Hi, I want us to make a standard-size digital servo with metal gears, for model helicopters of 50 to 90 size. Their pilots work the controls hard and want speed first, then little free play. We'd build 20,000 a year and it has to leave here at no more than 30 euros. We're a small gear and components maker: our finest hob is module 0.3, and assembly is a few people at benches with hand presses, so no shimming or fitting by feel.

At 6 V it must stall at 1.18 N·m, hold 0.3 N·m for as long as the pilot asks, and turn 60 degrees in 0.08 s unloaded. Travel is at least 80 degrees to each side of neutral, with less than 1 degree of free play at the horn. Keep it under 65 g. The receiver gives 4.8 to 6.0 V, 5 A at most, and 1 to 2 ms pulses through the usual three-way plug at 2.54 mm pitch.

It has to go into the standard 41 x 20.5 mm cut-out in a 3 mm plate, and take the usual rubber grommets in open 4.5 mm holes on 48.4 x 10 mm. There's 27 mm of room below the plate's top face and 23 mm above it, horn and screw included. Pilots swap horns, so the output needs the standard 25-tooth, 5.9 mm spline with an M3 screw. Supply a horn whose pushrod holes run from 7.5 to 16.5 mm out. It will live with vibration and damp air, but we won't claim a water rating.

# The design

**What the helicopter asks of the shaft**

Two load cases matter. At stall, 1.18 N·m at the outermost pushrod hole, 16.5 mm out, is 72 N. The lasting 0.3 N·m is 18 N there. Sixty degrees in 0.08 s is 125 rpm. The cut-out fixes the body at about 40 x 20 mm, so with 1.2 mm walls the gears have 17.6 mm of width.

**A motor that fits under the gears**

I choose a bought coreless motor, 16 mm in diameter and 17 mm long, for its light rotor. At 185:1 a winding for 23,200 rpm on 6 V would give just 125 rpm, with no margin for the drag of the gears or for starting. So I take one 15% faster, for 26,700 rpm, which gives 144. At stall the controller holds it to 4.9 A, and so to 10.3 mN·m. With an assumed 64% efficiency, 10.3 x 185.2 x 0.64 gives 1.22 N·m.

The motor stands upright, shaft up. Lying down, it would need a right-angle mesh.

**Four meshes folded onto three axes**

Three equal meshes would each need 5.7:1. With an 11-tooth pinion that is a 63-tooth wheel, with a pitch circle of 18.9 mm even at module 0.3, and it doesn't fit. Four meshes do: 11:49 twice at module 0.3, 10:35 at 0.4 and 12:32 at 0.5.

In a row, the four centre distances would add up to 9 + 9 + 9 + 11 = 38 mm, before half a motor and half an output wheel at the ends. So the train folds. The first and third gears share a middle pin, and the second sits above the motor. Motor and output are then 20 mm apart. The price is a small tower on the gearbox floor: the motor pinion turns inside it and the second gear's bell hangs over it.

**Metal only as hard as each mesh needs**

Loads rise towards the output, to 1.18 / 0.008 = 148 N at the last mesh. The last two meshes are of 16MnCr5, case hardened to 60 HRC. I estimate 1550 MPa on their flanks at stall against 2400 that the case bears, still to be tested.

Steel throughout would be simpler but heavier. The second wheel in hard-anodised 7075 weighs about 0.8 g instead of 2.2 g, and the first is titanium grade 2. Grade 2 yields at 275 MPa, so it stays at the lightly loaded end. The first pinion is 42CrMo4 and the motor pinion brass.

Each pinion that carries a wheel is hobbed over its whole length, and the teeth on its stub are turned down to a serration that presses into that wheel. That suits hand presses and needs no keys. The second pinion is cut on its own shaft. The third has a bronze liner.

The middle pin is a bought 2 mm hardened roller. At stall its lower bush pushes back with about 77 N, 5.45 mm below the middle of the last mesh. That bends the pin with 77 x 5.45 / 0.785 = 535 MPa, which hardened bearing steel carries, as it yields above 1500 MPa.

**Holding the output shaft**

The horn pulls 7.3 mm above the middle of the upper bearing, and the bearings are 13.3 mm apart. The upper one takes 71.5 x 20.6 / 13.3 = 111 N from the rod and about 83 N from the teeth, 194 N if they line up. So it is the larger, 6 x 10 x 2.5 mm, and the lower is 5 x 8 x 2.5 mm. Both are ball bearings. The gears before it have no pushrod to carry, and make do with plain bearings.

A split potentiometer shaft grips a flat in the output gear itself, so gear backlash doesn't enter the position reading. The controller stops at 90 degrees to each side. Six degrees further on, a steel pin in the output gear meets one of two lugs in the cover.

**Four layers, one of them aluminium**

The controller allows 4.9 A for 0.5 s, then holds 1.4 A. The lasting torque needs about 1.2 A. At 1.4 A the winding makes 1.4² x 0.9 = 1.8 W, so the layer round the motor is aluminium. A die casting would need draft in the cradle. A slice of extrusion has none, needs only a cheap die, and is bored once for the motor.

The gearbox floor and cover are moulded in PBT-GF30, which doesn't swell in damp air as nylon does. Seats moulded to size would be cheaper, but they could close the last centre distance by 0.11 mm, and 0.04 mm already makes its gears bind. So the seats are moulded under size and bored, each piece in one clamping. The floor is held by the holes that centre motor and potentiometer, the cover by its dowels. The price is two machined pieces in every servo. The bottom cap carries no gears and is glass-filled nylon. Two hollow dowels align cover and floor, one in a round seat and one in a slot.

**Horn, lead and board**

The horn is moulded nylon with four arms. Ninety degrees is 6.25 spline teeth, so changing arms moves the neutral in steps of 3.6 degrees instead of 14.4.

The board lies in the cap, soldered straight to the motor's terminals. Three thin wires with a keyed plug join it to the potentiometer. The flat lead leaves low at the output end through a rubber grommet.

**Putting it together, and getting back in**

1. The pad, then the board with motor and lead, go into the cap. The aluminium slides over the motor.
2. The floor gets two bushes, the lower bearing and the potentiometer. The potentiometer is plugged in, and the floor is set down and screwed to the motor.
3. The first gear drops beside the tower and slides 1.5 mm under its roof. The middle pin follows, then the second, output and third gears, with grease.
4. The cover closes with its bushes and bearing, and four 2 x 28 mm screws from below clamp everything. Label and horn come last.

With the horn off, the same four screws open the gearbox for new gears. Changing a motor means unsoldering it.

**Check against the brief**

- **Stall torque, 1.18 N·m:** 1.22 N·m calculated; to be tested, since it rests on the 64%. Below 62% it misses, and the ratio must rise.
- **Lasting 0.3 N·m:** the current limit allows it; the temperature is to be tested.
- **0.08 s for 60 degrees:** 0.07 s calculated from the motor's own unloaded speed on 6 V, 26,700 / 185.2 = 144 rpm. That leaves 0.08 - 0.07 = 0.01 s for the drag of the gears and for starting, to be tested.
- **Travel, 80 degrees each way:** met, 90.
- **Free play under 1 degree:** 0.8 calculated at the worst seat tolerances; to be tested, since the bearings' share is an estimate. The last two meshes give about 0.3 degrees at nominal sizes and the play in the bearings an estimated 0.3 more. Seats moulded to size could open the last centre distance by 0.11 mm. That would add 0.08 mm of backlash, or 0.6 degrees at the output wheel's 8 mm radius. They would also vary by 0.05 mm on diameter, so the loosest wouldn't grip its bearing. The bored seats have position zones of 0.03 mm, so either distance varies by at most 0.015 + 0.015 = 0.03 mm. Opening that far adds about 0.2 degrees over both meshes, 0.8 in all. On diameter they vary by 0.01 mm either way, which leaves at least 0.01 mm of press on the bearings and 0.02 on the bushes, less their own tolerances. Whether warm PBT keeps that grip is to be tested.
- **Mass under 65 g:** calculated, to be confirmed by weighing. The pieces come to about 57 g, and the lead and the board's components add an estimated 4 g, 61 g in all.
- **Room:** met with the ears on the plate, 24.3 mm below the plate's top face and 20.7 mm above it, to the top of the horn screw. Rubber grommets lift the ears, so their lower flange must be chosen no thicker than 23 - 20.7 = 2.3 mm.
- **Cut-out, plate and holes:** met. The body is 40.5 x 20 mm, and the open 4.5 mm holes are on 48.4 x 10 mm. The lead's grommet stands 0.9 mm proud, so the servo tilts in, lead end first, through plates up to about 4 mm.
- **Spline, M3 screw and pushrod holes:** met, 25 teeth on 5.9 mm, M3, and holes 7.5 to 16.5 mm out. The nylon horn sees about 32 MPa at stall, close enough to damp nylon's limit to need a test.
- **Supply:** met at nominal values by a cap in the controller, which ends every pulse to the motor at 4.9 A, from the first instant. Without it, 0.9 ohm in the winding and 0.2 in the bridge would draw 6 / 1.1 = 5.5 A at stall. In fast reversals the motor's own voltage adds to the supply's and could double that. The cap slows reversals a little and is to be tested. With the controller's own 0.015 A it leaves 0.085 A for the tolerances of shunt and comparator, which must be worked out.
- **Plug and pulses:** the plug is met, three-way at 2.54 mm pitch. The software that reads 1 to 2 ms pulses isn't in the model yet.
- **Damp and vibration:** to be tested. The gear seats are in PBT, and the motor and horn screws have a locking patch. There are no gaskets.
- **Hob:** met, no gear is finer than module 0.3.
- **No shimming or fitting by feel:** to be tested. There are no shims, and the bored seats close the last two centre distances by at most 0.03 mm, where the backlash allows 0.04 and 0.034. The motor's mesh allows 0.055 and closes by 0.015 + 0.02 = 0.035 mm, with the play round the motor's boss. That takes the motor's hole at its drawn size. The hole stays moulded, and 0.05 mm wider it would let the mesh close by 0.015 + 0.045 = 0.06 mm and bind. So the mould must hold it within 0.03 mm, which closes the mesh by 0.015 + 0.035 = 0.05 mm at most. The tightest mesh keeps only 0.004 mm and the play in its bushes for the gears' own runout, so a trial must prove that every set of gears runs freely without picking parts.
- **30 euros at 20,000 a year:** not costed. The extruded slice and the bought motor, pins and bearings serve it, and boring the seats works against it. The price must be worked out before release, with the faster motor and the boring in it.

The faster motor, the bored seats and the cap on current all have to be tested before we release the servo for production.

design.py (build123d, millimetres) builds the pieces and their assembly, and ends with product, the parts list, where each made piece names the folder of its shop programs. Its other words: bodies: what moves as one, the first standing still; joins: how the copies of a body hold; joints: a tree, each at 0 in the pose drawn; stops: copies that meet at the end of a range; couples: gears, screws, belts and cables; cables: drawn only; order: each copy with the way it comes from, and how far; show: about six seconds of the product at work; stands: false if it is held, hung or bolted down; mounted: what a wall, door or bench holds; yearly: how many are made in a year; spec: the ratings, loads, sizes and flows of such a product; drives: what moves each axis; tools: tool points with their payload; tolerances: datums, sizes and fits that matter, by piece. Part 1 of 2:

FILE: design.py
"""Standard-size digital helicopter servo: coreless motor, four spur meshes, aluminium centre case."""

import functools
import math
from collections import namedtuple

from build123d import *


# ---- Case: cap, aluminium centre, deck and cover, stacked on four screws ----
LENGTH, WIDTH, CORNER_R = 40.5, 20, 1.0
WALL, DRAFT, OUTER_DRAFT = 1.2, 1, 0.7
INSIDE_R = 0.3
CAP_H, CASE_H, DECK_H = 5.2, 14.9, 3.3
Z_CASE = CAP_H
Z_DECK = Z_CASE + CASE_H
Z_COVER = Z_DECK + DECK_H
LEAD_IN = 0.3
EDGE_BREAK = 0.15
SCREW_INSET = 2.75
SCREW_X, SCREW_Y = LENGTH / 2 - SCREW_INSET, WIDTH / 2 - SCREW_INSET
CORNERS = [(sx * SCREW_X, sy * SCREW_Y) for sx in (-1, 1) for sy in (-1, 1)]
CASE_SCREW_D, CASE_SCREW_L = 2, 28
SCREW_CLEAR_D, SCREW_PILOT_D, SCREW_BOSS_R = 2.2, 1.6, 2.0
SPIGOT_D, SPIGOT_H, SPIGOT_PLAY = 3.8, 0.9, 0.3
DOWEL_H, DOWEL_PLAY, DOWEL_SLOT, DOWEL_BLOCK_R = 1.5, 0.02, 0.2, 2.7  # two hollow dowels of the cover, round the screws of one side
DOWELS = [(x, y) for x, y in CORNERS if y < 0]

# ---- Gear train, 185:1; each pinion has plus shift and its wheel as much minus shift ----
Gear = namedtuple("Gear", "module teeth shift backlash")  # backlash comes off the teeth of each gear, least where the horn feels it most
PRESSURE_ANGLE = 20
MOTOR_PINION, FIRST_WHEEL = Gear(0.3, 11, 0.4, 0.02), Gear(0.3, 49, -0.4, 0.02)  # 0.3 is the finest hob
FIRST_PINION, SECOND_WHEEL = Gear(0.3, 11, 0.4, 0.02), Gear(0.3, 49, -0.4, 0.04)  # anodising fills 0.025 of the wheel's
SECOND_PINION, THIRD_WHEEL = Gear(0.4, 10, 0.4, 0.01), Gear(0.4, 35, -0.4, 0.02)  # pressing on its stub fills 0.005 of the wheel's
THIRD_PINION, OUTPUT_WHEEL = Gear(0.5, 12, 0.3, 0.01), Gear(0.5, 32, -0.3, 0.02)
TIP_RELIEF = 0.1  # off each blank's diameter, in modules
X_OUTPUT = 9.6
X_MIDDLE = X_OUTPUT - OUTPUT_WHEEL.module * (THIRD_PINION.teeth + OUTPUT_WHEEL.teeth) / 2
X_MOTOR = X_MIDDLE - FIRST_WHEEL.module * (MOTOR_PINION.teeth + FIRST_WHEEL.teeth) / 2
TRAVEL, OVERTRAVEL = 90, 6  # the controller's limit to each side of neutral, and from there on to the stop
END_FLOAT, OUTPUT_FLOAT = 0.3, 0.2  # of the gears on each pin, and of the output between its bearings
SLIP, MOULDED_GAP = 0.05, 0.25  # to a machined face, and to a moulded one
PRESS, LIGHT_PRESS, THIN_PRESS = 0.03, 0.02, 0.01  # interference of bushes and third stub; of motor pinion, stop pin and bearings; of the thin liner
STUB_PRESS = 0.04  # of the first and second stub, in their reamed wheels of titanium and aluminium
GEAR_CHAMFER, BORE_CHAMFER = 0.15, 0.1

# ---- Pins and bushes ----
PIN_D, MIDDLE_PIN_L, STOP_PIN_L = 2, 13.8, 5  # a DIN 5402 needle roller, ground just under size, and an ISO 8734 dowel
BUSH_D, BUSH_L, BUSH_FLANGE_D, BUSH_FLANGE_T = 3.2, 1.6, 4.2, 0.3
BUSH_BORE, BUSH_LEAD_IN, BUSH_POCKET, BUSH_BOSS_D = PIN_D + 0.01, 0.2, 1.7, 5.6  # the middle pin slips in
TRUNNION_D, TRUNNION_L = BUSH_BORE - 0.02, 1.8  # the second pinion's own ground shaft, which runs in two bushes
FIRST_PLAY, BORE_RELIEF_D = 0.03, 2.1  # the first pinion's bore is relieved under its stub, where the wheel closes it by 0.02
LINER_D, LINER_PLAY = 3, 0.02  # pressing liner and stub takes 0.017 of this play at most
UNIT_PLAY = 0.03  # drawn inside bought units

# ---- Bearings: bore, outside, width ----
LOWER_BEARING = (5, 8, 2.5)  # MR85
UPPER_BEARING = (6, 10, 2.5)  # MR106
BEARING_PLAY = 0.005  # the outer rings are pressed into deck and cover, and the ground shaft slips into both inner rings

# ---- Motor and potentiometer ----
MOTOR_D, MOTOR_L, MOTOR_SHAFT_D = 16, 17, 2
MOTOR_BOSS_D, MOTOR_BOSS_H, MOTOR_TAIL_H = 5, 1.2, 0.4
MOTOR_SCREW_D, MOTOR_SCREW_L, MOTOR_SCREW_Y, MOTOR_TAP_DEPTH = 1.6, 3, 5.5, 2.4
MOTOR_CLEAR_D = 2.0  # lets the motor stand 2 degrees off, as the board has turned it
TERMINAL_D, TERMINAL_L, TERMINAL_Y = 0.9, 1.6, 4.5
POT_SIZE, POT_H, POT_EAR_T, POT_EAR_W, POT_NOSE_D, POT_NOSE_H = 9.6, 4.2, 0.8, 3.4, 6.6, 0.6
POT_SHAFT_D, POT_FLAT, POT_SLIT = 3, 1.2, 0.6  # split shaft; the flat is measured from the axis
POT_SCREW_D, POT_SCREW_L, POT_SCREW_Y, POT_PILOT_D = 1.6, 4, 6.6, 1.25
POT_KEY_L, POT_LUG_X, POT_LUG_PITCH, POT_LUG_L = 4.1, 3.6, 2.5, 1.8

# ---- Deck, heights from its underside ----
DECK_FLOOR, DECK_RIM = 1.4, 2.1
DECK_BOSS_H = 2.9
LIP_T, LIP_H, LIP_PLAY, LIP_LONG, LIP_SHORT = 0.8, 0.9, 0.1, 29, 9
TOWER_D, TOWER_ROOM_H, TOWER_H, TOWER_WINDOW_X = 6.8, 4.9, 7.85, 1.3
POT_PAD_H, POT_BOSS_D, POT_BOSS_H, POT_PILOT_DEPTH = 0.6, 3.4, 4.0, 3.8

# ---- Gears: face widths and lengths ----
MOTOR_PINION_L, MOTOR_PINION_BORE = 2.8, MOTOR_SHAFT_D - LIGHT_PRESS
FIRST_WHEEL_T, FIRST_PINION_L, FIRST_BORE = 1.2, 3.5, 3.5
SECOND_WHEEL_T, SECOND_PINION_L, SECOND_BORE = 1.5, 4.85, 4.5
BELL_D, BELL_H, BELL_ROOM_D, BELL_ROOM_H = 9, 4.9, 7.4, 3.5
THIRD_WHEEL_T, THIRD_PINION_L, THIRD_BORE = 2.2, 6.3, 6.5
STUB_PROUD = 0.15  # a stub stands out of its wheel as a thrust face

# ---- Output gear, heights from the end of its lower journal ----
LOWER_SHOULDER_D, UPPER_SHOULDER_D, WHEEL_BLEND = 5.8, 6.8, 0.4
OUTPUT_WHEEL_Z, OUTPUT_WHEEL_T, UPPER_SEAT_Z, OUTPUT_L = 6.5, 3.5, 13.1, 21.1
SPLINE_TEETH, SPLINE_D, SPLINE_ROOT_D, SPLINE_L = 25, 5.9, 5.3, 3.5  # standard 25T servo spline
SPLINE_RELIEF_D, SPLINE_RELIEF_W = 5.2, 0.8  # run-out of the broach
HORN_SCREW_D, HORN_SCREW_L, HORN_TAP_DEPTH, HORN_TAP_DRILL, HORN_DRILL_DEPTH = 3, 6, 6, 2.5, 12
SOCKET_MOUTH_D, SOCKET_MOUTH_L, SOCKET_DEPTH = 3.1, 2.5, 4  # only what lies behind the round mouth is keyed
SOCKET_DRILL, SOCKET_DRILL_DEPTH, CHIP_ROOM_D, CHIP_ROOM_W = 2.3, 6, 3.4, 1.5
SOCKET_FLAT = POT_FLAT - PRESS  # springs the tips of the split shaft shut, so that the feedback has no play
STOP_PIN_R, STOP_PIN_HOLE, STOP_PIN_DEPTH = 5.7, PIN_D - LIGHT_PRESS, 2.6  # blind: the pin is captive between its floor and the bearing's boss

# ---- Cover, heights from its underside ----
COVER_H, COVER_CORNER_R = 12.9, 1.2
EAR_Z, EAR_T, EAR_SPAN, EAR_WIDTH, EAR_CORNER_R = 0.9, 2.2, 53.8, 19.7, 1.4
MOUNT_X, MOUNT_Y, MOUNT_D, MOUNT_SLOT = 48.4, 10, 4.5, 2.6  # standard servo mounting pattern
EAR_RIB_T, EAR_RIB_H, EAR_RIB_L = 1.1, 2.1, 6.1
SHOULDER_FRONT_Z, SHOULDER_PEAK_Z, SHOULDER_REAR_Z = 7.6, 12.0, 8.9
SHOULDER_FRONT_X, SHOULDER_PEAK_X, SHOULDER_REAR_X = -18, (1.5, 9), 15.3
SHOULDER_BLEND_R, COVE_R = 4, 1.2
NICK_L, NICK_H = 1.7, 0.4
HUMP_Z, HUMP_DRAFT, HUMP_EDGE_R, HUMP_CORNER_R = 6, 3, 0.4, 2
HUMP_FRONT, HUMP_WIDEST, HUMP_REAR = (-22, 6.6), (6, 9.7), (19.1, 8.9)  # x and half width at its foot
HUMP_BLEND_R = 30
NOSE_Z, NOSE_X, NOSE_R, CHIN_R = 9.3, -15.9, 1.5, 1.2
LABEL_X, LABEL_L, LABEL_W, LABEL_R, LABEL_T, LABEL_PLAY = -10.4, 8.4, 13.6, 0.7, 0.15, 0.1
PLATFORM_H, PLATFORM_R, PLATFORM_FRONT_W = 0.3, 7.9, 11.2
PLATFORM_X, PLATFORM_FLARE_X, PLATFORM_ARC_X, PLATFORM_END_X = -5.5, -1.2, 12.2, 17.9
TOP_RIBS, TOP_RIB_PITCH, TOP_RIB_W, TOP_RIB_H, TOP_RIB_X, TOP_RIB_END_R = 5, 1.8, 1.0, 0.2, -5.0, 10.0
BOSS_D, BOSS_H, RING_D, RING_H, SHAFT_HOLE_D = 13.7, 0.6, 10.2, 0.3, 6.4
SEAT_BOSS_D, SEAT_BOSS_Z, SEAT_RELIEF_D, SEAT_RELIEF_H = 12.4, 10.3, 8.6, 0.2
LUG_Y, LUG_Z, LUG_L, LUG_W, LUG_RIB_T, LUG_CLEAR = 4.5, 7.6, 4.6, 2.9, 1.2, 0.4
LUG_BEARING_CLEAR = 0.2
GUSSET_Y, GUSSET_L, GUSSET_W = 6.3, 3, 1.6
SCREW_PILOT_DEPTH = 7.0

# ---- Centre case ----
CASE_STEP = 0.1  # the plastic stands this far out on each side
CRADLE_D, CRADLE_RING = 16.06, 1.3
CHANNEL_D, CHANNEL_MOUTH, CHANNEL_WALL, DIE_R = 2.8, 1.8, 1.1, 0.4

# ---- Cap, board, pad, grommet and lead ----
CAP_EDGE_R, RELIEF_H, RELIEF_R = 0.3, 0.7, 2.1
HEAD_SEAT_D, HEAD_SEAT_Z, HEAD_BOSS_R, HEAD_BOSS_H = 4.0, 1.9, 2.9, 2.8
BOARD_L, BOARD_W, BOARD_T, BOARD_NOTCH_R = 35.6, 17, 0.8, 3.2
LEDGE_X, LEDGE_W, LEDGE_Y = 10, 2, 7.7
PAD_L, PAD_W, PAD_T, PAD_R, PAD_X = 9, 14, 1.0, 1, -9.6
CORE_D, LEAD_Z = 1.5, 3.45  # 22 AWG
GROMMET_W, GROMMET_H, GROMMET_LIP, GROMMET_FLANGE_T = 6.4, 3.2, 0.6, 0.9
GROMMET_SQUEEZE = 0.4
LEAD_PAD_X, LEAD_PAD_PITCH = 16.3, 2.2
HEADER_X, HEADER_Y = 13.55, -0.1
HEADER_SIZE, HEADER_PITCH, HEADER_WALL = (2.0, 4.6, 1.75), 0.8, 0.35  # JST SUR, three ways
POT_PLUG_H, POT_WIRE_D = 2.4, 0.4
PLUG_L, PLUG_W, PLUG_T, PLUG_PITCH, PLUG_KEY = 14, 8, 2.7, 2.54, 0.7  # three-way servo plug

# ---- Horn, heights from the underside of its hub ----
HORN_ANGLE, HORN_H, HORN_T, HORN_EDGE_R = 38, 5.2, 1.9, 0.45
ARM_L, ARM_ROOT_W, ARM_TIP_W, ARM_TIP_R, ARM_ROOT_R = 19.7, 9.2, 4.4, 2.0, 1.6
HORN_HOLE_D, HORN_HOLE_R, HORN_HOLE_PITCH, HORN_HOLES = 1.3, 7.5, 3, 4
HUB_D, HUB_WEB_T, HORN_CLEAR_D = 8.8, 1.0, 3.2
COLLAR_D, COLLAR_H, HEAD_RECESS_D = 7.0, 0.5, 5.8
HUB_POCKETS, HUB_POCKET_D, HUB_POCKET_DEPTH, HUB_RIB_T = 8, 9.0, 0.6, 0.7

# ---- Where things stand ----
Z_BOARD = Z_DECK - MOTOR_L - MOTOR_TAIL_H - BOARD_T
Z_POT = Z_DECK - POT_PAD_H
Z_DECK_BOSS = Z_DECK + DECK_BOSS_H
Z_OUTPUT = Z_DECK_BOSS - LOWER_BEARING[2]
Z_MOTOR_PINION = Z_DECK + TOWER_ROOM_H - MOULDED_GAP - MOTOR_PINION_L
Z_FIRST = Z_DECK_BOSS + BUSH_FLANGE_T + END_FLOAT / 3
Z_THIRD = Z_FIRST + FIRST_PINION_L + END_FLOAT / 3
Z_SECOND = Z_DECK + TOWER_H + BUSH_FLANGE_T + END_FLOAT / 2
Z_COVER_BOSS = Z_THIRD + THIRD_PINION_L + END_FLOAT / 3 + BUSH_FLANGE_T
Z_UPPER_BEARING = Z_OUTPUT + UPPER_SEAT_Z + OUTPUT_FLOAT
Z_STOP_PIN = Z_OUTPUT + OUTPUT_WHEEL_Z + OUTPUT_WHEEL_T - STOP_PIN_DEPTH - BORE_CHAMFER  # its chamfer seats in the drill's cone
Z_HORN = Z_OUTPUT + OUTPUT_L - SPLINE_L
Z_BOARD_TOP = Z_BOARD + BOARD_T
STOP_ANGLE = TRAVEL + OVERTRAVEL
X_LUG = X_OUTPUT + STOP_PIN_R * math.cos(math.radians(STOP_ANGLE))
Y_STOP = STOP_PIN_R * math.sin(math.radians(STOP_ANGLE))

# ---- Seats of deck and cover, which set the centre distances and the end float ----
# Moulded under size, then bored in one clamping, with the deck held by its two pilots and the cover by its dowels
SEAT_BAND = 0.01  # plus or minus, on the diameter, so that every bush and bearing grips
SEAT_POSITION = 0.03  # zones of their axes; two of them close a mesh by 0.03 at most
Seat = namedtuple("Seat", "name x d mouth depth")  # a negative depth goes down
MOTOR_PILOT_D, POT_NOSE_SEAT_D = MOTOR_BOSS_D + 0.04, POT_NOSE_D + 0.1  # both stay moulded; the motor's must hold within 0.03 on the diameter, or its mesh can bind
PINION_ROOM_R = MOTOR_PILOT_D / 2
DECK_SEATS = [
    Seat("tower bush", X_MOTOR, BUSH_D, TOWER_H, -BUSH_POCKET),
    Seat("middle bush", X_MIDDLE, BUSH_D, DECK_BOSS_H, -BUSH_POCKET),
    Seat("lower bearing", X_OUTPUT, LOWER_BEARING[1] - LIGHT_PRESS, DECK_BOSS_H, -LOWER_BEARING[2]),
    Seat("potentiometer pilot", X_OUTPUT, POT_NOSE_SEAT_D, -POT_PAD_H, 1.5),
    Seat("motor pilot", X_MOTOR, MOTOR_PILOT_D, 0, DECK_FLOOR)]
UPPER_SEAT_TOP = Z_UPPER_BEARING + UPPER_BEARING[2] - Z_COVER
COVER_SEATS = [
    Seat("second pinion's bush", X_MOTOR, BUSH_D, Z_COVER_BOSS - Z_COVER, BUSH_POCKET),
    Seat("middle bush", X_MIDDLE, BUSH_D, Z_COVER_BOSS - Z_COVER, BUSH_POCKET),
    Seat("upper bearing", X_OUTPUT, UPPER_BEARING[1] - LIGHT_PRESS, SEAT_BOSS_Z, UPPER_SEAT_TOP - SEAT_BOSS_Z)]

ON_BASE = (Align.CENTER, Align.CENTER, Align.MIN)
UNDER_BASE = (Align.CENTER, Align.CENTER, Align.MAX)
UP, DOWN = [0, 0, 1], [0, 0, -1]


def level(z):
    return Plane.XY.offset(z)


def polar(radius, angle):
    return radius * math.cos(angle), radius * math.sin(angle)


def tip_d(gear):
    return gear.module * (gear.teeth + 2 + 2 * gear.shift - TIP_RELIEF)


def toothed(gear, top_d=None):
    """Involute outline with a tooth on +x; without top_d at full addendum, for a blank to trim."""
    pitch_r, alpha = gear.module * gear.teeth / 2, math.radians(PRESSURE_ANGLE)
    base_r, root_r = pitch_r * math.cos(alpha), pitch_r + gear.module * (gear.shift - 1.25)
    top_r = top_d / 2 if top_d else pitch_r + gear.module * (gear.shift + 1)
    thickness = gear.module * (math.pi / 2 + 2 * gear.shift * math.tan(alpha)) - gear.backlash

    def half_angle(r):
        phi = math.acos(min(base_r / r, 1))
        return thickness / 2 / pitch_r + math.tan(alpha) - alpha - math.tan(phi) + phi

    start_r, step = max(base_r, root_r), 2 * math.pi / gear.teeth
    radii = [start_r + (top_r - start_r) * (k / 4) ** 1.5 for k in range(5)]
    foot = half_angle(start_r)
    with BuildLine(mode=Mode.PRIVATE) as tooth:
        for side in (-1, 1):
            Spline([polar(r, side * half_angle(r)) for r in radii])
            if root_r < start_r:
                Line(polar(root_r, side * foot), polar(start_r, side * foot))
        ThreePointArc([polar(top_r, side * half_angle(top_r)) for side in (-1, 0, 1)])
        ThreePointArc([polar(root_r, angle) for angle in (foot, step / 2, step - foot)])
    outline = Face(Wire([edge.rotate(Axis.Z, 360 * k / gear.teeth) for k in range(gear.teeth) for edge in tooth.edges()]))
    return outline if outline.normal_at().Z > 0 else -outline


def spline_points(tip_d):
    """Corners of the 25T serration, whose tooth tips are cut off or run on to tip_d."""
    step = 2 * math.pi / SPLINE_TEETH
    root_half, full_half = 0.42 * step, 0.14 * step
    tip_half = root_half + (full_half - root_half) * (tip_d - SPLINE_ROOT_D) / (SPLINE_D - SPLINE_ROOT_D)
    tooth = [(SPLINE_ROOT_D, -root_half), (tip_d, -tip_half), (tip_d, tip_half), (SPLINE_ROOT_D, root_half)]
    return [polar(d / 2, k * step + angle) for k in range(SPLINE_TEETH) for d, angle in tooth]


def turned(points):
    """Half section (radius, z) of a round piece."""
    with BuildSketch(Plane.XZ, mode=Mode.PRIVATE) as section:
        Polygon(*points, align=None)
    return section.sketch


def corner_blocks(radius):
    """Four blocks that fill the case's corners and are rounded about the screws."""
    size = 4 * SCREW_INSET
    with BuildSketch(mode=Mode.PRIVATE) as blocks:
        with Locations([(x + math.copysign(size / 2 - radius, x), y + math.copysign(size / 2 - radius, y)) for x, y in CORNERS]):
            RectangleRounded(size, size, radius)
    return blocks.sketch


def room_outline(wall, boss_r):
    """The inside of a case layer, between its walls and corner bosses."""
    with BuildSketch(mode=Mode.PRIVATE) as room:
        Rectangle(LENGTH - 2 * wall, WIDTH - 2 * wall)
        add(corner_blocks(boss_r), mode=Mode.SUBTRACT)
        fillet([v for v in room.vertices() if abs(v.X) > LENGTH / 2 - wall - 0.01 or abs(v.Y) > WIDTH / 2 - wall - 0.01], DIE_R)
    return room.sketch


def spigot_section(z, way, height=SPIGOT_H):
    """A locating spigot with its lead-in, standing up or down from z."""
    r, tip = SPIGOT_D / 2, z + way * height
    return [(0, z), (r, z), (r, tip - way * LEAD_IN), (r - LEAD_IN / 2, tip), (0, tip)]


def pocket_section(d, mouth, depth, lead_in=LEAD_IN / 2):
    """A round pocket with its lead-in; a negative depth goes down from the mouth."""
    return [(0, mouth), (d / 2 + lead_in, mouth), (d / 2, mouth + math.copysign(lead_in, depth)), (d / 2, mouth + depth), (0, mouth + depth)]


def bore_section(d, start, end, lead_in):
    """A through bore with a lead-in at each end."""
    r = d / 2
    return [(0, start), (r + lead_in, start), (r, start + lead_in), (r, end - lead_in), (r + lead_in, end), (0, end)]


def round_form(points):
    with BuildPart(mode=Mode.PRIVATE) as form:
        revolve(turned(points), Axis.Z)
    return form.part


def seat_form(seat):
    return Pos(seat.x, 0) * round_form(pocket_section(seat.d, seat.mouth, seat.depth, BUSH_LEAD_IN if seat.d == BUSH_D else LEAD_IN))


# ======== Moulded case ========

def roof_block(inset):
    """All that lies under the cover's roof, smaller all round by inset: two sloping shoulders, and between them the hump with its nose."""
    end = LENGTH / 2 + 4
    front, widest, rear = [(x, y - inset) for x, y in (HUMP_FRONT, HUMP_WIDEST, (HUMP_REAR[0] - inset, HUMP_REAR[1]))]
    top, nose_x, chin_z = COVER_H - inset, NOSE_X + 0.4 * inset, NOSE_Z - 0.4 * inset

    def wall_x(z):
        return inset - LENGTH / 2 + (z - EAR_Z) * math.tan(math.radians(OUTER_DRAFT))

    with BuildPart(mode=Mode.PRIVATE) as roof:
        with BuildSketch(level(HUMP_Z)) as plan:
            Polygon(*[(x, -y) for x, y in (front, widest, rear)], rear, widest, front, align=None)
            fillet(plan.vertices().group_by(Axis.X)[1], HUMP_BLEND_R)
            fillet(plan.vertices().group_by(Axis.X)[-1], HUMP_CORNER_R - inset / 2)
        extrude(amount=COVER_H, taper=HUMP_DRAFT)
        with BuildSketch(Plane.XZ) as side:
            ridge = [(-end, SHOULDER_FRONT_Z), (SHOULDER_FRONT_X, SHOULDER_FRONT_Z), *((x, SHOULDER_PEAK_Z) for x in SHOULDER_PEAK_X),
                     (SHOULDER_REAR_X, SHOULDER_REAR_Z), (end, SHOULDER_REAR_Z)]
            Polygon((-end, -1), (end, -1), *[(x, z - inset) for x, z in ridge[::-1]], align=None)
            fillet([v for v in side.vertices() if abs(v.X) < end - 1], SHOULDER_BLEND_R)
        extrude(amount=WIDTH, both=True)
        if not inset:
            fillet([e for e in roof.edges(Select.NEW) if e.center().X > front[0] + 1], COVE_R)
        with BuildSketch(Plane.XZ) as nose:
            Polygon((wall_x(-1), -1), (LENGTH, -1), (LENGTH, top), (nose_x, top), (wall_x(chin_z), chin_z), align=None)
            fillet(nose.vertices().group_by(Axis.Y)[-1].sort_by(Axis.X)[0], NOSE_R)
            fillet(nose.vertices().group_by(Axis.Y)[1], CHIN_R)
        extrude(amount=2 * WIDTH, both=True, mode=Mode.INTERSECT)
        if not inset:
            crown = roof.faces().filter_by(Plane.XY).sort_by(Axis.Z)[-1]
            fillet(crown.edges().sort_by(Axis.X)[-1], HUMP_EDGE_R)
    return roof.part


@functools.cache
def cover_skin():
    """The cover's outer body."""
    with BuildPart(mode=Mode.PRIVATE) as skin:
        # Walls, drafted from the ears' underside, up to the roof
        with BuildSketch(level(EAR_Z)):
            RectangleRounded(LENGTH, WIDTH, COVER_CORNER_R)
        extrude(amount=COVER_H, taper=OUTER_DRAFT)
        add(roof_block(0), mode=Mode.INTERSECT)
        # Skirt below the ears, with a nick at each corner of the seam
        with BuildSketch():
            RectangleRounded(LENGTH, WIDTH, COVER_CORNER_R)
        extrude(amount=EAR_Z)
        with BuildSketch():
            with GridLocations(LENGTH, WIDTH, 2, 2):
                Rectangle(NICK_L * math.sqrt(2), NICK_L * math.sqrt(2), rotation=45)
        extrude(amount=NICK_H, mode=Mode.SUBTRACT)
        # Ears with open holes, and a rib on each
        with BuildSketch(level(EAR_Z)) as ears:
            RectangleRounded(EAR_SPAN, EAR_WIDTH, EAR_CORNER_R)
            with GridLocations(MOUNT_X, MOUNT_Y, 2, 2):
                Circle(MOUNT_D / 2, mode=Mode.SUBTRACT)
            with GridLocations(MOUNT_X + MOUNT_D, MOUNT_Y, 2, 2):
                Rectangle(MOUNT_D, MOUNT_SLOT, mode=Mode.SUBTRACT)
            fillet([v for v in ears.vertices() if abs(v.X) > EAR_SPAN / 2 - 0.01 and abs(v.Y) < MOUNT_Y / 2 + MOUNT_SLOT / 2 + 0.01], LEAD_IN)
        extrude(amount=EAR_T)
        with BuildSketch(Plane.XZ):
            ear_top, foot, root = EAR_Z + EAR_T, LENGTH / 2 + EAR_RIB_L, LENGTH / 2 - 0.1
            Polygon((-foot, ear_top), (foot, ear_top), (root, ear_top + EAR_RIB_H), (-root, ear_top + EAR_RIB_H), align=None)
        extrude(amount=EAR_RIB_T / 2, both=True)
        # Platform with five ribs, and the two-step bearing boss
        with BuildSketch(level(COVER_H)):
            half = [(PLATFORM_X, PLATFORM_FRONT_W / 2), (PLATFORM_FLARE_X, PLATFORM_R), (PLATFORM_ARC_X, PLATFORM_R)]
            with BuildLine():
                Polyline(*half[::-1], *[(x, -y) for x, y in half])
                ThreePointArc((PLATFORM_ARC_X, -PLATFORM_R), (PLATFORM_ARC_X + PLATFORM_R, 0), (PLATFORM_ARC_X, PLATFORM_R))
            make_face()
            Rectangle(2 * PLATFORM_END_X, WIDTH, mode=Mode.INTERSECT)
        extrude(amount=PLATFORM_H, taper=20)
        with BuildSketch(level(COVER_H + PLATFORM_H)):
            with Locations((TOP_RIB_X, 0)), GridLocations(0, TOP_RIB_PITCH, 1, TOP_RIBS):
                Rectangle(X_OUTPUT - TOP_RIB_X, TOP_RIB_W, align=(Align.MIN, Align.CENTER))
            with Locations((X_OUTPUT, 0)):
                Circle(TOP_RIB_END_R, mode=Mode.SUBTRACT)
        extrude(amount=TOP_RIB_H)
        with Locations((X_OUTPUT, 0, COVER_H + PLATFORM_H)):
            Cone(BOSS_D / 2, BOSS_D / 2 - BOSS_H / 2, BOSS_H, align=ON_BASE)
            with Locations((0, 0, BOSS_H)):
                Cone(RING_D / 2, RING_D / 2 - RING_H, RING_H, align=ON_BASE)
        # Recess for the label
        with BuildSketch(level(COVER_H)), Locations((LABEL_X, 0)):
            RectangleRounded(LABEL_L + 2 * LABEL_PLAY, LABEL_W + 2 * LABEL_PLAY, LABEL_R + LABEL_PLAY)
        extrude(amount=-LABEL_T, mode=Mode.SUBTRACT)
    return skin.part


def lug_outline():
    """Both stop lugs in plan: a buttress and two ribs to the wall, clear of the upper bearing and the third wheel."""
    with BuildSketch(mode=Mode.PRIVATE) as lugs:
        with Locations((X_LUG, LUG_Y)):
            Rectangle(LUG_L, LUG_W, align=(Align.MAX, Align.MIN))
        with Locations((X_LUG, LUG_Y), (X_LUG - LUG_L + LUG_RIB_T, LUG_Y)):
            Rectangle(LUG_RIB_T, WIDTH / 2, align=(Align.MAX, Align.MIN))
        for x, r in ((X_OUTPUT, UPPER_BEARING[1] / 2 + LUG_BEARING_CLEAR), (X_MIDDLE, tip_d(THIRD_WHEEL) / 2 + LUG_CLEAR)):
            with Locations((x, 0)):
                Circle(r, mode=Mode.SUBTRACT)
        mirror(about=Plane.XZ)
    return lugs.sketch


@functools.cache
def gear_room():
    """The hollow of the cover, with the bosses and lugs that hang into it."""
    with BuildPart(mode=Mode.PRIVATE) as room:
        with BuildSketch():
            Rectangle(LENGTH - 2 * WALL, WIDTH - 2 * WALL)
        extrude(amount=COVER_H, taper=DRAFT)
        extrude(corner_blocks(SCREW_BOSS_R), COVER_H, taper=-DRAFT, mode=Mode.SUBTRACT)
        add(roof_block(WALL), mode=Mode.INTERSECT)
        # Bosses for the two bushes and the upper bearing
        with Locations([(x, 0, Z_COVER_BOSS - Z_COVER) for x in (X_MOTOR, X_MIDDLE)]):
            Cylinder(BUSH_BOSS_D / 2, COVER_H, align=ON_BASE, mode=Mode.SUBTRACT)
        with Locations((X_OUTPUT, 0, SEAT_BOSS_Z)):
            Cylinder(SEAT_BOSS_D / 2, COVER_H, align=ON_BASE, mode=Mode.SUBTRACT)
        # Two lugs that end the stop pin's travel, each with a gusset over the pin and a seat that fits it
        with BuildSketch(level(LUG_Z)):
            add(lug_outline())
        extrude(amount=COVER_H - LUG_Z, taper=-DRAFT, mode=Mode.SUBTRACT)
        with BuildSketch(level(SEAT_BOSS_Z)), Locations((X_LUG - LUG_RIB_T / 2, 0)), GridLocations(0, 2 * GUSSET_Y, 1, 2):
            Rectangle(GUSSET_L, GUSSET_W, align=(Align.MIN, Align.CENTER))
        extrude(amount=COVER_H - SEAT_BOSS_Z, taper=-DRAFT, mode=Mode.SUBTRACT)
        with Locations([(X_LUG, side * Y_STOP, SEAT_BOSS_Z) for side in (-1, 1)]):
            Cylinder((PIN_D + SLIP) / 2, SEAT_BOSS_Z - LUG_Z, align=UNDER_BASE)
    return room.part


def make_gear_cover():
    with BuildPart() as cover:
        add(cover_skin())
        add(gear_room(), mode=Mode.SUBTRACT)
        # Seats of the two bushes and of the MR106 bearing, which is relieved over its inner ring
        for seat in COVER_SEATS:
            add(seat_form(seat), mode=Mode.SUBTRACT)
        with Locations((X_OUTPUT, 0, UPPER_SEAT_TOP)):
            Cylinder(SEAT_RELIEF_D / 2, SEAT_RELIEF_H, align=ON_BASE, mode=Mode.SUBTRACT)
            Cylinder(SHAFT_HOLE_D / 2, COVER_H, align=ON_BASE, mode=Mode.SUBTRACT)
        # Hollow dowels, and pilot holes for the case screws
        with Locations(DOWELS):
            add(round_form(spigot_section(0, -1, DOWEL_H)))
            Cylinder(SCREW_CLEAR_D / 2, DOWEL_H, align=UNDER_BASE, mode=Mode.SUBTRACT)
        with Locations(CORNERS):
            add(round_form(pocket_section(SCREW_PILOT_D, 0, SCREW_PILOT_DEPTH, LEAD_IN)), mode=Mode.SUBTRACT)
    return cover.part


def make_gear_deck():
    with BuildPart() as deck:
        # Tray with a rim and corner blocks
        with BuildSketch():
            RectangleRounded(LENGTH, WIDTH, CORNER_R)
        extrude(amount=DECK_H, taper=OUTER_DRAFT)
        chamfer(deck.faces().sort_by(Axis.Z)[-1].edges(), EDGE_BREAK)
        with BuildSketch(level(DECK_FLOOR)):
            add(room_outline(DECK_RIM, DOWEL_BLOCK_R))
        extrude(amount=DECK_H, mode=Mode.SUBTRACT)
        fillet(deck.faces().filter_by(Plane.XY).sort_by(Axis.Z)[1].edges(), INSIDE_R)
        # Lips that guide the cover and shut its joint, spigots that locate the aluminium
        lip_in = WALL + LIP_PLAY + LIP_T / 2
        with BuildSketch(level(DECK_H)):
            with GridLocations(0, WIDTH - 2 * lip_in, 1, 2):
                Rectangle(LIP_LONG, LIP_T)
            with GridLocations(LENGTH - 2 * lip_in, 0, 2, 1):
                Rectangle(LIP_T, LIP_SHORT)
        extrude(amount=LIP_H)
        lip_tops = deck.edges().group_by(Axis.Z)[-1]
        chamfer([e for e in lip_tops if e.length > 2 * LIP_T and min(LENGTH / 2 - abs(e.center().X), WIDTH / 2 - abs(e.center().Y)) < lip_in], LEAD_IN)
        with Locations(CORNERS):
            add(round_form(spigot_section(0, -1)))
            Cylinder(SCREW_CLEAR_D / 2, 3 * DECK_H, mode=Mode.SUBTRACT)
        # Seats of the cover's dowels, with their lead-ins: a slot at the motor's end, and a round one beside the output
        for d, depth, taper in ((SPIGOT_D + DOWEL_PLAY, DOWEL_H + MOULDED_GAP, 0), (SPIGOT_D + 2 * EDGE_BREAK, LEAD_IN, 30)):
            with BuildSketch(level(DECK_H)):
                with Locations(DOWELS[0]):
                    SlotCenterToCenter(DOWEL_SLOT, d)
                with Locations(DOWELS[1]):
                    Circle(d / 2)
            extrude(amount=-depth, taper=taper, mode=Mode.SUBTRACT)
        # Tower that carries the second gear over the motor pinion, open toward the first wheel
        with Locations((X_MOTOR, 0, DECK_FLOOR)):
            Cone(TOWER_D / 2 + 0.1, TOWER_D / 2, TOWER_H - DECK_FLOOR, align=ON_BASE)
        with BuildSketch(level(DECK_FLOOR)), Locations((X_MOTOR, 0)):
            with Locations((TOWER_WINDOW_X, 0)):
                Rectangle(TOWER_D / 2, 1.5 * TOWER_D, align=(Align.MIN, Align.CENTER))
        extrude(amount=TOWER_ROOM_H - DECK_FLOOR, mode=Mode.SUBTRACT)
        with BuildSketch(level(TOWER_ROOM_H)), Locations((X_MOTOR, 0)):
            with Locations((TOWER_WINDOW_X, 0)):
                Rectangle(TOWER_D / 2, 1.5 * TOWER_D, align=(Align.MIN, Align.CENTER))
        extrude(amount=TOWER_H, taper=-DRAFT, mode=Mode.SUBTRACT)
        with Locations((X_MOTOR, 0, TOWER_ROOM_H)):
            Cone(PINION_ROOM_R - 0.06, PINION_ROOM_R - 0.11, TOWER_H - TOWER_ROOM_H, align=ON_BASE)
        with Locations((X_MOTOR, 0)):
            add(round_form(tower_room_section()), mode=Mode.SUBTRACT)
            with GridLocations(0, 2 * MOTOR_SCREW_Y, 1, 2):
                Cylinder(MOTOR_CLEAR_D / 2, DECK_FLOOR, align=ON_BASE, mode=Mode.SUBTRACT)
        # Boss for the middle bush
        with Locations((X_MIDDLE, 0)):
            Cylinder(BUSH_BOSS_D / 2, DECK_BOSS_H, align=ON_BASE)
        # Boss of the MR85 bearing, and under it the pad and screw bosses of the potentiometer
        with Locations((X_OUTPUT, 0, -POT_PAD_H)):
            Cylinder(LOWER_BEARING[1] / 2 + WALL, POT_PAD_H + DECK_BOSS_H, align=ON_BASE)
            with GridLocations(0, 2 * POT_SCREW_Y, 1, 2):
                Cylinder(POT_BOSS_D / 2, POT_PAD_H + POT_BOSS_H, align=ON_BASE)
                add(round_form(pocket_section(POT_PILOT_D, 0, POT_PILOT_DEPTH)), mode=Mode.SUBTRACT)
        for seat in DECK_SEATS:
            add(seat_form(seat), mode=Mode.SUBTRACT)
    return deck.part


def tower_room_section():
    """The room of the motor pinion, drafted from the motor's pilot up."""
    return [(0, 0), (PINION_ROOM_R, 0), (PINION_ROOM_R, DECK_FLOOR), (PINION_ROOM_R - 0.05, TOWER_ROOM_H), (0, TOWER_ROOM_H)]


def make_bottom_cap():
    with BuildPart() as cap:
        with BuildSketch(level(CAP_H)):
            RectangleRounded(LENGTH, WIDTH, CORNER_R)
        extrude(amount=-CAP_H, taper=DRAFT)
        fillet(cap.faces().sort_by(Axis.Z)[0].edges(), CAP_EDGE_R)
        # Hollow, with corner bosses that step out over the screw heads
        with BuildSketch(level(CAP_H)):
            add(room_outline(WALL, SCREW_BOSS_R))
        extrude(amount=WALL - CAP_H, taper=DRAFT, mode=Mode.SUBTRACT)
        fillet(cap.faces().filter_by(Plane.XY).sort_by(Axis.Z)[1].edges(), INSIDE_R)
        with BuildSketch(level(WALL)):
            Rectangle(LENGTH - WALL, WIDTH - WALL)
            add(corner_blocks(HEAD_BOSS_R), mode=Mode.INTERSECT)
        extrude(amount=HEAD_BOSS_H - WALL)
        # Ledges under the board's lead end; its motor end lies on the pad
        with Locations([(LEDGE_X, side * (LEDGE_Y + WALL / 2), WALL) for side in (-1, 1)]):
            Box(LEDGE_W, WALL, Z_BOARD - WALL, align=ON_BASE)
        # Spigots, screw holes and the relieved corners
        with Locations(CORNERS):
            add(round_form(spigot_section(CAP_H, 1)))
            Cylinder(SCREW_CLEAR_D / 2, 2 * CAP_H, align=ON_BASE, mode=Mode.SUBTRACT)
            Cylinder(HEAD_SEAT_D / 2, HEAD_SEAT_Z, align=ON_BASE, mode=Mode.SUBTRACT)
        extrude(corner_blocks(RELIEF_R), RELIEF_H, mode=Mode.SUBTRACT)
        # Notch for the grommet
        with Locations((LENGTH / 2, 0, CAP_H)):
            Box(4 * WALL, GROMMET_W, GROMMET_H, align=UNDER_BASE, mode=Mode.SUBTRACT)
    return cap.part


# ======== Aluminium centre ========

def case_section(cradle_d):
    """The extrusion: motor cradle, electronics bay and four open screw channels."""
    length, width = LENGTH - 2 * CASE_STEP, WIDTH - 2 * CASE_STEP
    with BuildSketch(mode=Mode.PRIVATE) as voids:
        with Locations((X_MOTOR, 0)):
            Rectangle(length / 2 - WALL - X_MOTOR, width - 2 * WALL, align=(Align.MIN, Align.CENTER))
            Circle(CRADLE_D / 2 + CRADLE_RING, mode=Mode.SUBTRACT)
        add(corner_blocks(CHANNEL_D / 2 + CHANNEL_WALL), mode=Mode.SUBTRACT)
        with Locations((X_MOTOR, 0)):
            Circle(cradle_d / 2)
        for x, y in CORNERS:
            with Locations(Location((x, y), math.degrees(math.atan2(-math.copysign(1, y), -math.copysign(1, x))))):
                Circle(CHANNEL_D / 2)
                Rectangle(CHANNEL_D, CHANNEL_MOUTH, align=(Align.MIN, Align.CENTER))
        ring_ends = [v for v in voids.vertices() if abs(v.Y) > width / 2 - WALL - 0.01 and abs(v.X - X_MOTOR) < CRADLE_D / 3]
        fillet(ring_ends, 2 * DIE_R)
        fillet([v for v in voids.vertices() if v.X > 0 and (v.X > length / 2 - WALL - 0.01 or abs(v.Y) > width / 2 - WALL - 0.01)], DIE_R)
    with BuildSketch(mode=Mode.PRIVATE) as section:
        RectangleRounded(length, width, CORNER_R)
        add(voids.sketch, mode=Mode.SUBTRACT)
    return section.sketch


def make_centre_case():
    with BuildPart() as case:
        extrude(case_section(CRADLE_D), CASE_H)
        # Seats for the spigots of cap and deck, and a lead-in at each end of the cradle
        seat_depth = SPIGOT_H + SPIGOT_PLAY
        for z, way in ((0, 1), (CASE_H, -1)):
            with Locations([(x, y, z) for x, y in CORNERS]):
                Cylinder((SPIGOT_D + SPIGOT_PLAY) / 2, 2 * seat_depth, mode=Mode.SUBTRACT)
            with Locations((X_MOTOR, 0)):
                inner_z = z + 2 * way * LEAD_IN
                add(round_form([(0, z), (CRADLE_D / 2 + LEAD_IN, z), (CRADLE_D / 2 - LEAD_IN, inner_z), (0, inner_z)]), mode=Mode.SUBTRACT)
    return case.part


# ======== Gears ========

def pinion_outline(gear, length, stub_d=None, stub_l=0):
    """Outside of a pinion's blank as (radius, z), from the stub's end up."""
    r, c = tip_d(gear) / 2, GEAR_CHAMFER
    foot = [(stub_d / 2 - c, 0), (stub_d / 2, c), (stub_d / 2, stub_l), (r, stub_l)] if stub_d else [(r - c, 0), (r, c)]
    return [*foot, (r, length - c), (r - c, length)]


MOTOR_PINION_BLANK = pinion_outline(MOTOR_PINION, MOTOR_PINION_L)
FIRST_PINION_BLANK = pinion_outline(FIRST_PINION, FIRST_PINION_L, FIRST_BORE + STUB_PRESS, FIRST_WHEEL_T)
SECOND_PINION_BLANK = pinion_outline(SECOND_PINION, SECOND_PINION_L, SECOND_BORE + STUB_PRESS, BELL_H - BELL_ROOM_H + STUB_PROUD)
TRUNNION = [(TRUNNION_D / 2, 0), (TRUNNION_D / 2, TRUNNION_L - BUSH_LEAD_IN), (TRUNNION_D / 2 - BUSH_LEAD_IN, TRUNNION_L)]
SECOND_SHAFT_BLANK = [*((r, -z) for r, z in TRUNNION[::-1]), *SECOND_PINION_BLANK, *((r, SECOND_PINION_L + z) for r, z in TRUNNION)]
THIRD_PINION_BLANK = pinion_outline(THIRD_PINION, THIRD_PINION_L, THIRD_BORE + PRESS, THIRD_WHEEL_T + STUB_PROUD)


def pinion(gear, blank, bore):
    """Teeth run the whole length; on the stub they are turned down to a serration that is pressed into the wheel."""
    length = blank[-1][1]
    with BuildPart() as piece:
        revolve(turned([(0, 0), *blank, (0, length)]), Axis.Z)
        extrude(toothed(gear), length, mode=Mode.INTERSECT)
        revolve(turned(bore_section(bore, 0, length, BORE_CHAMFER)), Axis.Z, mode=Mode.SUBTRACT)
    return piece.part


def wheel(gear, thickness, bore):
    with BuildPart() as piece:
        extrude(toothed(gear, tip_d(gear)), thickness)
        revolve(turned(bore_section(bore, 0, thickness, GEAR_CHAMFER)), Axis.Z, mode=Mode.SUBTRACT)
    return piece.part


def make_motor_pinion():
    return pinion(MOTOR_PINION, MOTOR_PINION_BLANK, MOTOR_PINION_BORE)


def make_first_pinion():
    with BuildPart() as piece:
        add(pinion(FIRST_PINION, FIRST_PINION_BLANK, PIN_D + FIRST_PLAY))
        Cylinder(BORE_RELIEF_D / 2, FIRST_WHEEL_T, align=ON_BASE, mode=Mode.SUBTRACT)
    return piece.part


def make_second_pinion():
    """Cut on its shaft: ten teeth leave no rim round a bore."""
    with BuildPart() as piece:
        revolve(turned([(0, -TRUNNION_L), *SECOND_SHAFT_BLANK, (0, SECOND_PINION_L + TRUNNION_L)]), Axis.Z)
        extrude(toothed(SECOND_PINION), SECOND_PINION_L + TRUNNION_L, both=True, mode=Mode.INTERSECT)
    return piece.part


def make_third_pinion():
    return pinion(THIRD_PINION, THIRD_PINION_BLANK, LINER_D)


def make_first_wheel():
    return wheel(FIRST_WHEEL, FIRST_WHEEL_T, FIRST_BORE)


def make_third_wheel():
    return wheel(THIRD_WHEEL, THIRD_WHEEL_T, THIRD_BORE)


SECOND_WHEEL_BLANK = [(tip_d(SECOND_WHEEL) / 2, 0), (tip_d(SECOND_WHEEL) / 2, SECOND_WHEEL_T), (BELL_D / 2, SECOND_WHEEL_T),
                      (BELL_D / 2, BELL_H - LEAD_IN), (BELL_D / 2 - LEAD_IN, BELL_H)]


def make_second_wheel():
    """A bell that hangs over the deck's tower, with its teeth at the rim."""
    with BuildPart() as piece:
        extrude(toothed(SECOND_WHEEL, tip_d(SECOND_WHEEL)), SECOND_WHEEL_T)
        revolve(turned([(0, SECOND_WHEEL_T), *SECOND_WHEEL_BLANK[2:], (0, BELL_H)]), Axis.Z)
        Cylinder(BELL_ROOM_D / 2, BELL_ROOM_H, align=ON_BASE, mode=Mode.SUBTRACT)
        revolve(turned(pocket_section(SECOND_BORE, BELL_H, -BELL_H, GEAR_CHAMFER)), Axis.Z, mode=Mode.SUBTRACT)
    return piece.part


JOURNALS = [(LOWER_BEARING[0] - BEARING_PLAY, 0, LOWER_BEARING[2]),  # diameter, from and to
            (UPPER_BEARING[0] - BEARING_PLAY, UPPER_SEAT_Z, UPPER_SEAT_Z + OUTPUT_FLOAT + UPPER_BEARING[2])]


def output_outline():
    """Outside of the output gear's blank as (radius, z): lower journal, wheel, upper journal, spline."""
    lower, upper = (d / 2 for d, _, _ in JOURNALS)
    r, c, top = tip_d(OUTPUT_WHEEL) / 2, GEAR_CHAMFER, OUTPUT_WHEEL_Z + OUTPUT_WHEEL_T
    seat_end = JOURNALS[1][2]
    return [(lower - LEAD_IN, 0), (lower, LEAD_IN), (lower, LOWER_BEARING[2]), (LOWER_SHOULDER_D / 2, LOWER_BEARING[2]),
            (LOWER_SHOULDER_D / 2, OUTPUT_WHEEL_Z - WHEEL_BLEND), (LOWER_SHOULDER_D / 2 + WHEEL_BLEND, OUTPUT_WHEEL_Z),
            (r - c, OUTPUT_WHEEL_Z), (r, OUTPUT_WHEEL_Z + c), (r, top - c), (r - c, top),
            (UPPER_SHOULDER_D / 2 + WHEEL_BLEND, top), (UPPER_SHOULDER_D / 2, top + WHEEL_BLEND),
            (UPPER_SHOULDER_D / 2, UPPER_SEAT_Z), (upper, UPPER_SEAT_Z), (upper, seat_end),
            (SPLINE_D / 2, seat_end + LEAD_IN), (SPLINE_D / 2, OUTPUT_L - LEAD_IN), (SPLINE_D / 2 - LEAD_IN, OUTPUT_L)]


def keyed(d, flat):
    """A round with one flat, which faces +x."""
    with BuildSketch(mode=Mode.PRIVATE) as section:
        Circle(d / 2)
        with Locations((flat, 0)):
            Rectangle(d, d, align=(Align.MIN, Align.CENTER), mode=Mode.SUBTRACT)
    return section.sketch


def drilled_section(d, mouth, depth):
    """A blind hole with the point of a 118 degree drill; a negative depth goes down."""
    point = math.copysign(d / 2 / math.tan(math.radians(59)), depth)
    return [(0, mouth), (d / 2, mouth), (d / 2, mouth + depth), (0, mouth + depth + point)]


def make_output_gear():
    with BuildPart() as gear:
        revolve(turned([(0, 0), *output_outline(), (0, OUTPUT_L)]), Axis.Z)
        # Wheel teeth and spline
        with BuildSketch(level(OUTPUT_WHEEL_Z)):
            Circle(tip_d(OUTPUT_WHEEL))
            add(toothed(OUTPUT_WHEEL), mode=Mode.SUBTRACT)
        extrude(amount=OUTPUT_WHEEL_T, mode=Mode.SUBTRACT)
        with BuildSketch(level(OUTPUT_L - SPLINE_L)):
            Circle(SPLINE_D)
            Circle(SPLINE_RELIEF_D / 2, mode=Mode.SUBTRACT)
        extrude(amount=-SPLINE_RELIEF_W, mode=Mode.SUBTRACT)
        with BuildSketch(level(OUTPUT_L)):
            Circle(SPLINE_D)
            Polygon(*spline_points(SPLINE_D + 0.2), align=None, mode=Mode.SUBTRACT)
        extrude(amount=-SPLINE_L, mode=Mode.SUBTRACT)
        # M3 for the horn screw, drilled on to lighten the shaft
        revolve(turned(drilled_section(HORN_TAP_DRILL, OUTPUT_L, -HORN_DRILL_DEPTH)), Axis.Z, mode=Mode.SUBTRACT)
        revolve(turned(pocket_section(HORN_SCREW_D, OUTPUT_L, -HORN_TAP_DEPTH, GEAR_CHAMFER)), Axis.Z, mode=Mode.SUBTRACT)
        # Socket for the potentiometer's shaft: a round mouth, a short keyed land, and an undercut into which the broach runs out
        revolve(turned(drilled_section(SOCKET_DRILL, 0, SOCKET_DRILL_DEPTH)), Axis.Z, mode=Mode.SUBTRACT)
        revolve(turned(drilled_section(SOCKET_MOUTH_D, 0, SOCKET_MOUTH_L)), Axis.Z, mode=Mode.SUBTRACT)
        revolve(turned(pocket_section(SOCKET_MOUTH_D, 0, SOCKET_MOUTH_L, LEAD_IN)), Axis.Z, mode=Mode.SUBTRACT)
        extrude(keyed(POT_SHAFT_D, SOCKET_FLAT), SOCKET_DEPTH, mode=Mode.SUBTRACT)
        with Locations((0, 0, SOCKET_DEPTH)):
            Cylinder(CHIP_ROOM_D / 2, CHIP_ROOM_W, align=ON_BASE, mode=Mode.SUBTRACT)
        # Hole for the stop pin
        with Locations((STOP_PIN_R, 0)):
            add(round_form(drilled_section(STOP_PIN_HOLE, OUTPUT_WHEEL_Z + OUTPUT_WHEEL_T, -STOP_PIN_DEPTH)), mode=Mode.SUBTRACT)
    return gear.part


BUSH_OUTLINE = [(BUSH_FLANGE_D / 2, -BUSH_FLANGE_T), (BUSH_FLANGE_D / 2, 0), ((BUSH_D + PRESS) / 2, 0),
                ((BUSH_D + PRESS) / 2, BUSH_L - LEAD_IN), ((BUSH_D + PRESS) / 2 - GEAR_CHAMFER, BUSH_L)]


def make_pin_bush():
    with BuildPart() as bush:
        revolve(turned([(0, -BUSH_FLANGE_T), *BUSH_OUTLINE, (0, BUSH_L)]), Axis.Z)
        revolve(turned(bore_section(BUSH_BORE, -BUSH_FLANGE_T, BUSH_L, BUSH_LEAD_IN)), Axis.Z, mode=Mode.SUBTRACT)
    return bush.part


LINER_OUTLINE = [((LINER_D + THIN_PRESS) / 2 - BORE_CHAMFER, 0), ((LINER_D + THIN_PRESS) / 2, LEAD_IN), ((LINER_D + THIN_PRESS) / 2, THIRD_PINION_L)]


def make_pinion_liner():
    """Carries the hardened third pinion on the middle pin."""
    with BuildPart() as liner:
        revolve(turned([(0, 0), *LINER_OUTLINE, (0, THIRD_PINION_L)]), Axis.Z)
        revolve(turned(bore_section(PIN_D + LINER_PLAY, 0, THIRD_PINION_L, BORE_CHAMFER)), Axis.Z, mode=Mode.SUBTRACT)
    return liner.part

# ======== Horn ========

def make_horn():
    seat_z = SPLINE_L + HUB_WEB_T
    with BuildPart() as horn:
        # Four tapered arms
        with BuildSketch(level(HORN_H - HORN_T)) as cross:
            quarter = [(ARM_L, -ARM_TIP_W / 2), (ARM_L, ARM_TIP_W / 2), (ARM_ROOT_W / 2, ARM_ROOT_W / 2)]
            Polygon(*[Vector(p).rotate(Axis.Z, 90 * k) for k in range(4) for p in quarter], align=None)
            fillet([v for v in cross.vertices() if Vector(v).length > ARM_L], ARM_TIP_R)
            fillet([v for v in cross.vertices() if Vector(v).length < ARM_L / 2], ARM_ROOT_R)
        extrude(amount=HORN_T)
        fillet(horn.faces().filter_by(Plane.XY).edges(), HORN_EDGE_R)
        with Locations([(*polar(HORN_HOLE_R + k * HORN_HOLE_PITCH, arm * math.pi / 2), 0) for arm in range(4) for k in range(HORN_HOLES)]):
            Hole(HORN_HOLE_D / 2)
        # Hub below, collar above with a ring of pockets round it
        Cone(HUB_D / 2 - 0.1, HUB_D / 2, HORN_H - HORN_T, align=ON_BASE)
        with Locations((0, 0, HORN_H)):
            Cone(COLLAR_D / 2, COLLAR_D / 2 - 0.1, COLLAR_H, align=ON_BASE)
        with BuildSketch(level(HORN_H)):
            Circle(HUB_POCKET_D / 2)
            Circle(COLLAR_D / 2, mode=Mode.SUBTRACT)
            with PolarLocations(COLLAR_D / 2, HUB_POCKETS):
                Rectangle(COLLAR_D / 2, HUB_RIB_T, mode=Mode.SUBTRACT)
        extrude(amount=-HUB_POCKET_DEPTH, mode=Mode.SUBTRACT)
        # Spline socket with its lead-in, and the screw's seat
        with BuildSketch():
            Polygon(*spline_points(SPLINE_D + SLIP), align=None, rotation=-HORN_ANGLE)
        extrude(amount=SPLINE_L, mode=Mode.SUBTRACT)
        Cone(SPLINE_D / 2 + 0.15, SPLINE_D / 2 - 0.45, 0.6, align=ON_BASE, mode=Mode.SUBTRACT)
        with Locations((0, 0, seat_z)):
            Cylinder(HEAD_RECESS_D / 2, HORN_H, align=ON_BASE, mode=Mode.SUBTRACT)
        Hole(HORN_CLEAR_D / 2)
    return horn.part


# ======== Board and soft pieces ========

def board_outline():
    with BuildSketch(mode=Mode.PRIVATE) as outline:
        Rectangle(BOARD_L, BOARD_W)
        add(corner_blocks(BOARD_NOTCH_R), mode=Mode.SUBTRACT)
    return outline.sketch


TERMINAL_HOLE_D, LEAD_HOLE_D = 1.1, 1.0
TERMINAL_HOLES = [(X_MOTOR, side * TERMINAL_Y) for side in (-1, 1)]
LEAD_HOLES = [(LEAD_PAD_X, k * LEAD_PAD_PITCH) for k in (-1, 0, 1)]


def make_control_board():
    with BuildPart() as board:
        extrude(board_outline(), BOARD_T)
        for places, d in ((TERMINAL_HOLES, TERMINAL_HOLE_D), (LEAD_HOLES, LEAD_HOLE_D)):
            with Locations(places):
                Hole(d / 2)
    return board.part


def make_board_pad():
    with BuildPart() as pad:
        with BuildSketch():
            RectangleRounded(PAD_L, PAD_W, PAD_R)
        extrude(amount=PAD_T)
    return pad.part


def make_label():
    with BuildPart() as label:
        with BuildSketch():
            RectangleRounded(LABEL_L, LABEL_W, LABEL_R)
        extrude(amount=LABEL_T)
    return label.part


GROMMET_NECK_L = WALL + 2 * CASE_STEP


def make_lead_grommet():
    """Built along z, the lead's direction, with y up: inner flange, neck and outer flange.

    The outer flange ends at the lead's middle, so that it passes under the edge of the standard 41 long cut-out"""
    middle, flange = (0, CAP_H - GROMMET_H / 2 - LEAD_Z), (GROMMET_W + 2 * GROMMET_LIP, GROMMET_H + 2 * GROMMET_LIP)
    with BuildPart() as grommet:
        with BuildSketch(), Locations(middle):
            Rectangle(GROMMET_W + GROMMET_SQUEEZE, GROMMET_H + GROMMET_SQUEEZE)
        extrude(amount=GROMMET_NECK_L)
        with BuildSketch(), Locations(middle):
            RectangleRounded(*flange, GROMMET_LIP)
        extrude(amount=-GROMMET_FLANGE_T)
        with BuildSketch(level(GROMMET_NECK_L)):
            with Locations(middle):
                RectangleRounded(*flange, GROMMET_LIP)
            Rectangle(*flange, align=(Align.CENTER, Align.MIN), mode=Mode.SUBTRACT)
        extrude(amount=GROMMET_FLANGE_T)
        with BuildSketch():
            SlotOverall(3 * CORE_D, CORE_D)
        extrude(amount=LENGTH, both=True, mode=Mode.SUBTRACT)
    return grommet.part


# ======== Bought parts ========

def make_motor_can():
    """Origin in the mounting face."""
    with BuildPart() as can:
        Cylinder(MOTOR_D / 2, MOTOR_L, align=UNDER_BASE)
        chamfer(can.edges().filter_by(GeomType.CIRCLE), LEAD_IN)
        Cylinder(MOTOR_BOSS_D / 2, MOTOR_BOSS_H, align=ON_BASE)
        with Locations((0, 0, -MOTOR_L)):
            Cylinder(MOTOR_BOSS_D / 2, MOTOR_TAIL_H, align=UNDER_BASE)
            with GridLocations(0, 2 * TERMINAL_Y, 1, 2):
                Cylinder(TERMINAL_D / 2, TERMINAL_L, align=UNDER_BASE)
        with GridLocations(0, 2 * MOTOR_SCREW_Y, 1, 2):
            Hole(MOTOR_SCREW_D / 2, MOTOR_TAP_DEPTH)
        Hole((MOTOR_SHAFT_D + UNIT_PLAY) / 2)
    return can.part


def make_motor_rotor():
    """The shaft's tail lies open in the end bell, where an anvil backs it while the pinion is pressed on, flush with its tip."""
    with BuildPart() as rotor:
        start = -MOTOR_L
        with Locations((0, 0, start)):
            Cylinder(MOTOR_SHAFT_D / 2, Z_MOTOR_PINION + MOTOR_PINION_L - Z_DECK - start, align=ON_BASE)
        chamfer(rotor.edges().sort_by(Axis.Z)[-1], GEAR_CHAMFER)
    return rotor.part


def make_potentiometer_body():
    """Origin in the mounting face."""
    with BuildPart() as body:
        with BuildSketch():
            RectangleRounded(POT_SIZE, POT_SIZE, 1)
        extrude(amount=-POT_H)
        with BuildSketch():
            SlotCenterToCenter(2 * POT_SCREW_Y, POT_EAR_W, rotation=90)
        extrude(amount=-POT_EAR_T)
        Cylinder(POT_NOSE_D / 2, POT_NOSE_H, align=ON_BASE)
        with GridLocations(0, 2 * POT_SCREW_Y, 1, 2):
            Hole((POT_SCREW_D + 0.2) / 2)
        with Locations((POT_LUG_X, 0, -POT_H)), GridLocations(0, POT_LUG_PITCH, 1, 3):
            Box(0.3, 1.0, POT_LUG_L, align=UNDER_BASE)
        with Locations((0, 0, 1 - POT_H)):
            Cylinder((POT_SHAFT_D + UNIT_PLAY) / 2, 2 * POT_H, align=ON_BASE, mode=Mode.SUBTRACT)
    return body.part


def make_potentiometer_shaft():
    shoulder = POT_NOSE_H + 0.1
    with BuildPart() as shaft:
        with Locations((0, 0, shoulder)):
            Cylinder(POT_SHAFT_D / 2, shoulder + POT_H - 1 - SLIP, align=UNDER_BASE)
        with BuildSketch(level(shoulder)):
            add(keyed(POT_SHAFT_D, POT_FLAT))
        extrude(amount=POT_KEY_L)
        chamfer(shaft.edges().group_by(Axis.Z)[-1], GEAR_CHAMFER)
        with Locations((0, 0, shoulder)):
            Box(POT_SLIT, POT_SHAFT_D, POT_KEY_L, align=ON_BASE, mode=Mode.SUBTRACT)
    return shaft.part


def header_room(play):
    """The room in the board's socket, keyed by two cut corners."""
    with BuildSketch(mode=Mode.PRIVATE) as room:
        Rectangle(HEADER_SIZE[0] - 2 * HEADER_WALL - play, HEADER_SIZE[1] - 2 * HEADER_WALL - play)
        chamfer(room.vertices().group_by(Axis.X)[0], LEAD_IN)
    return room.sketch


def make_potentiometer_socket():
    with BuildPart() as socket:
        Box(*HEADER_SIZE, align=ON_BASE)
        with BuildSketch(level(HEADER_WALL)):
            add(header_room(0))
        extrude(amount=HEADER_SIZE[2], mode=Mode.SUBTRACT)
    return socket.part
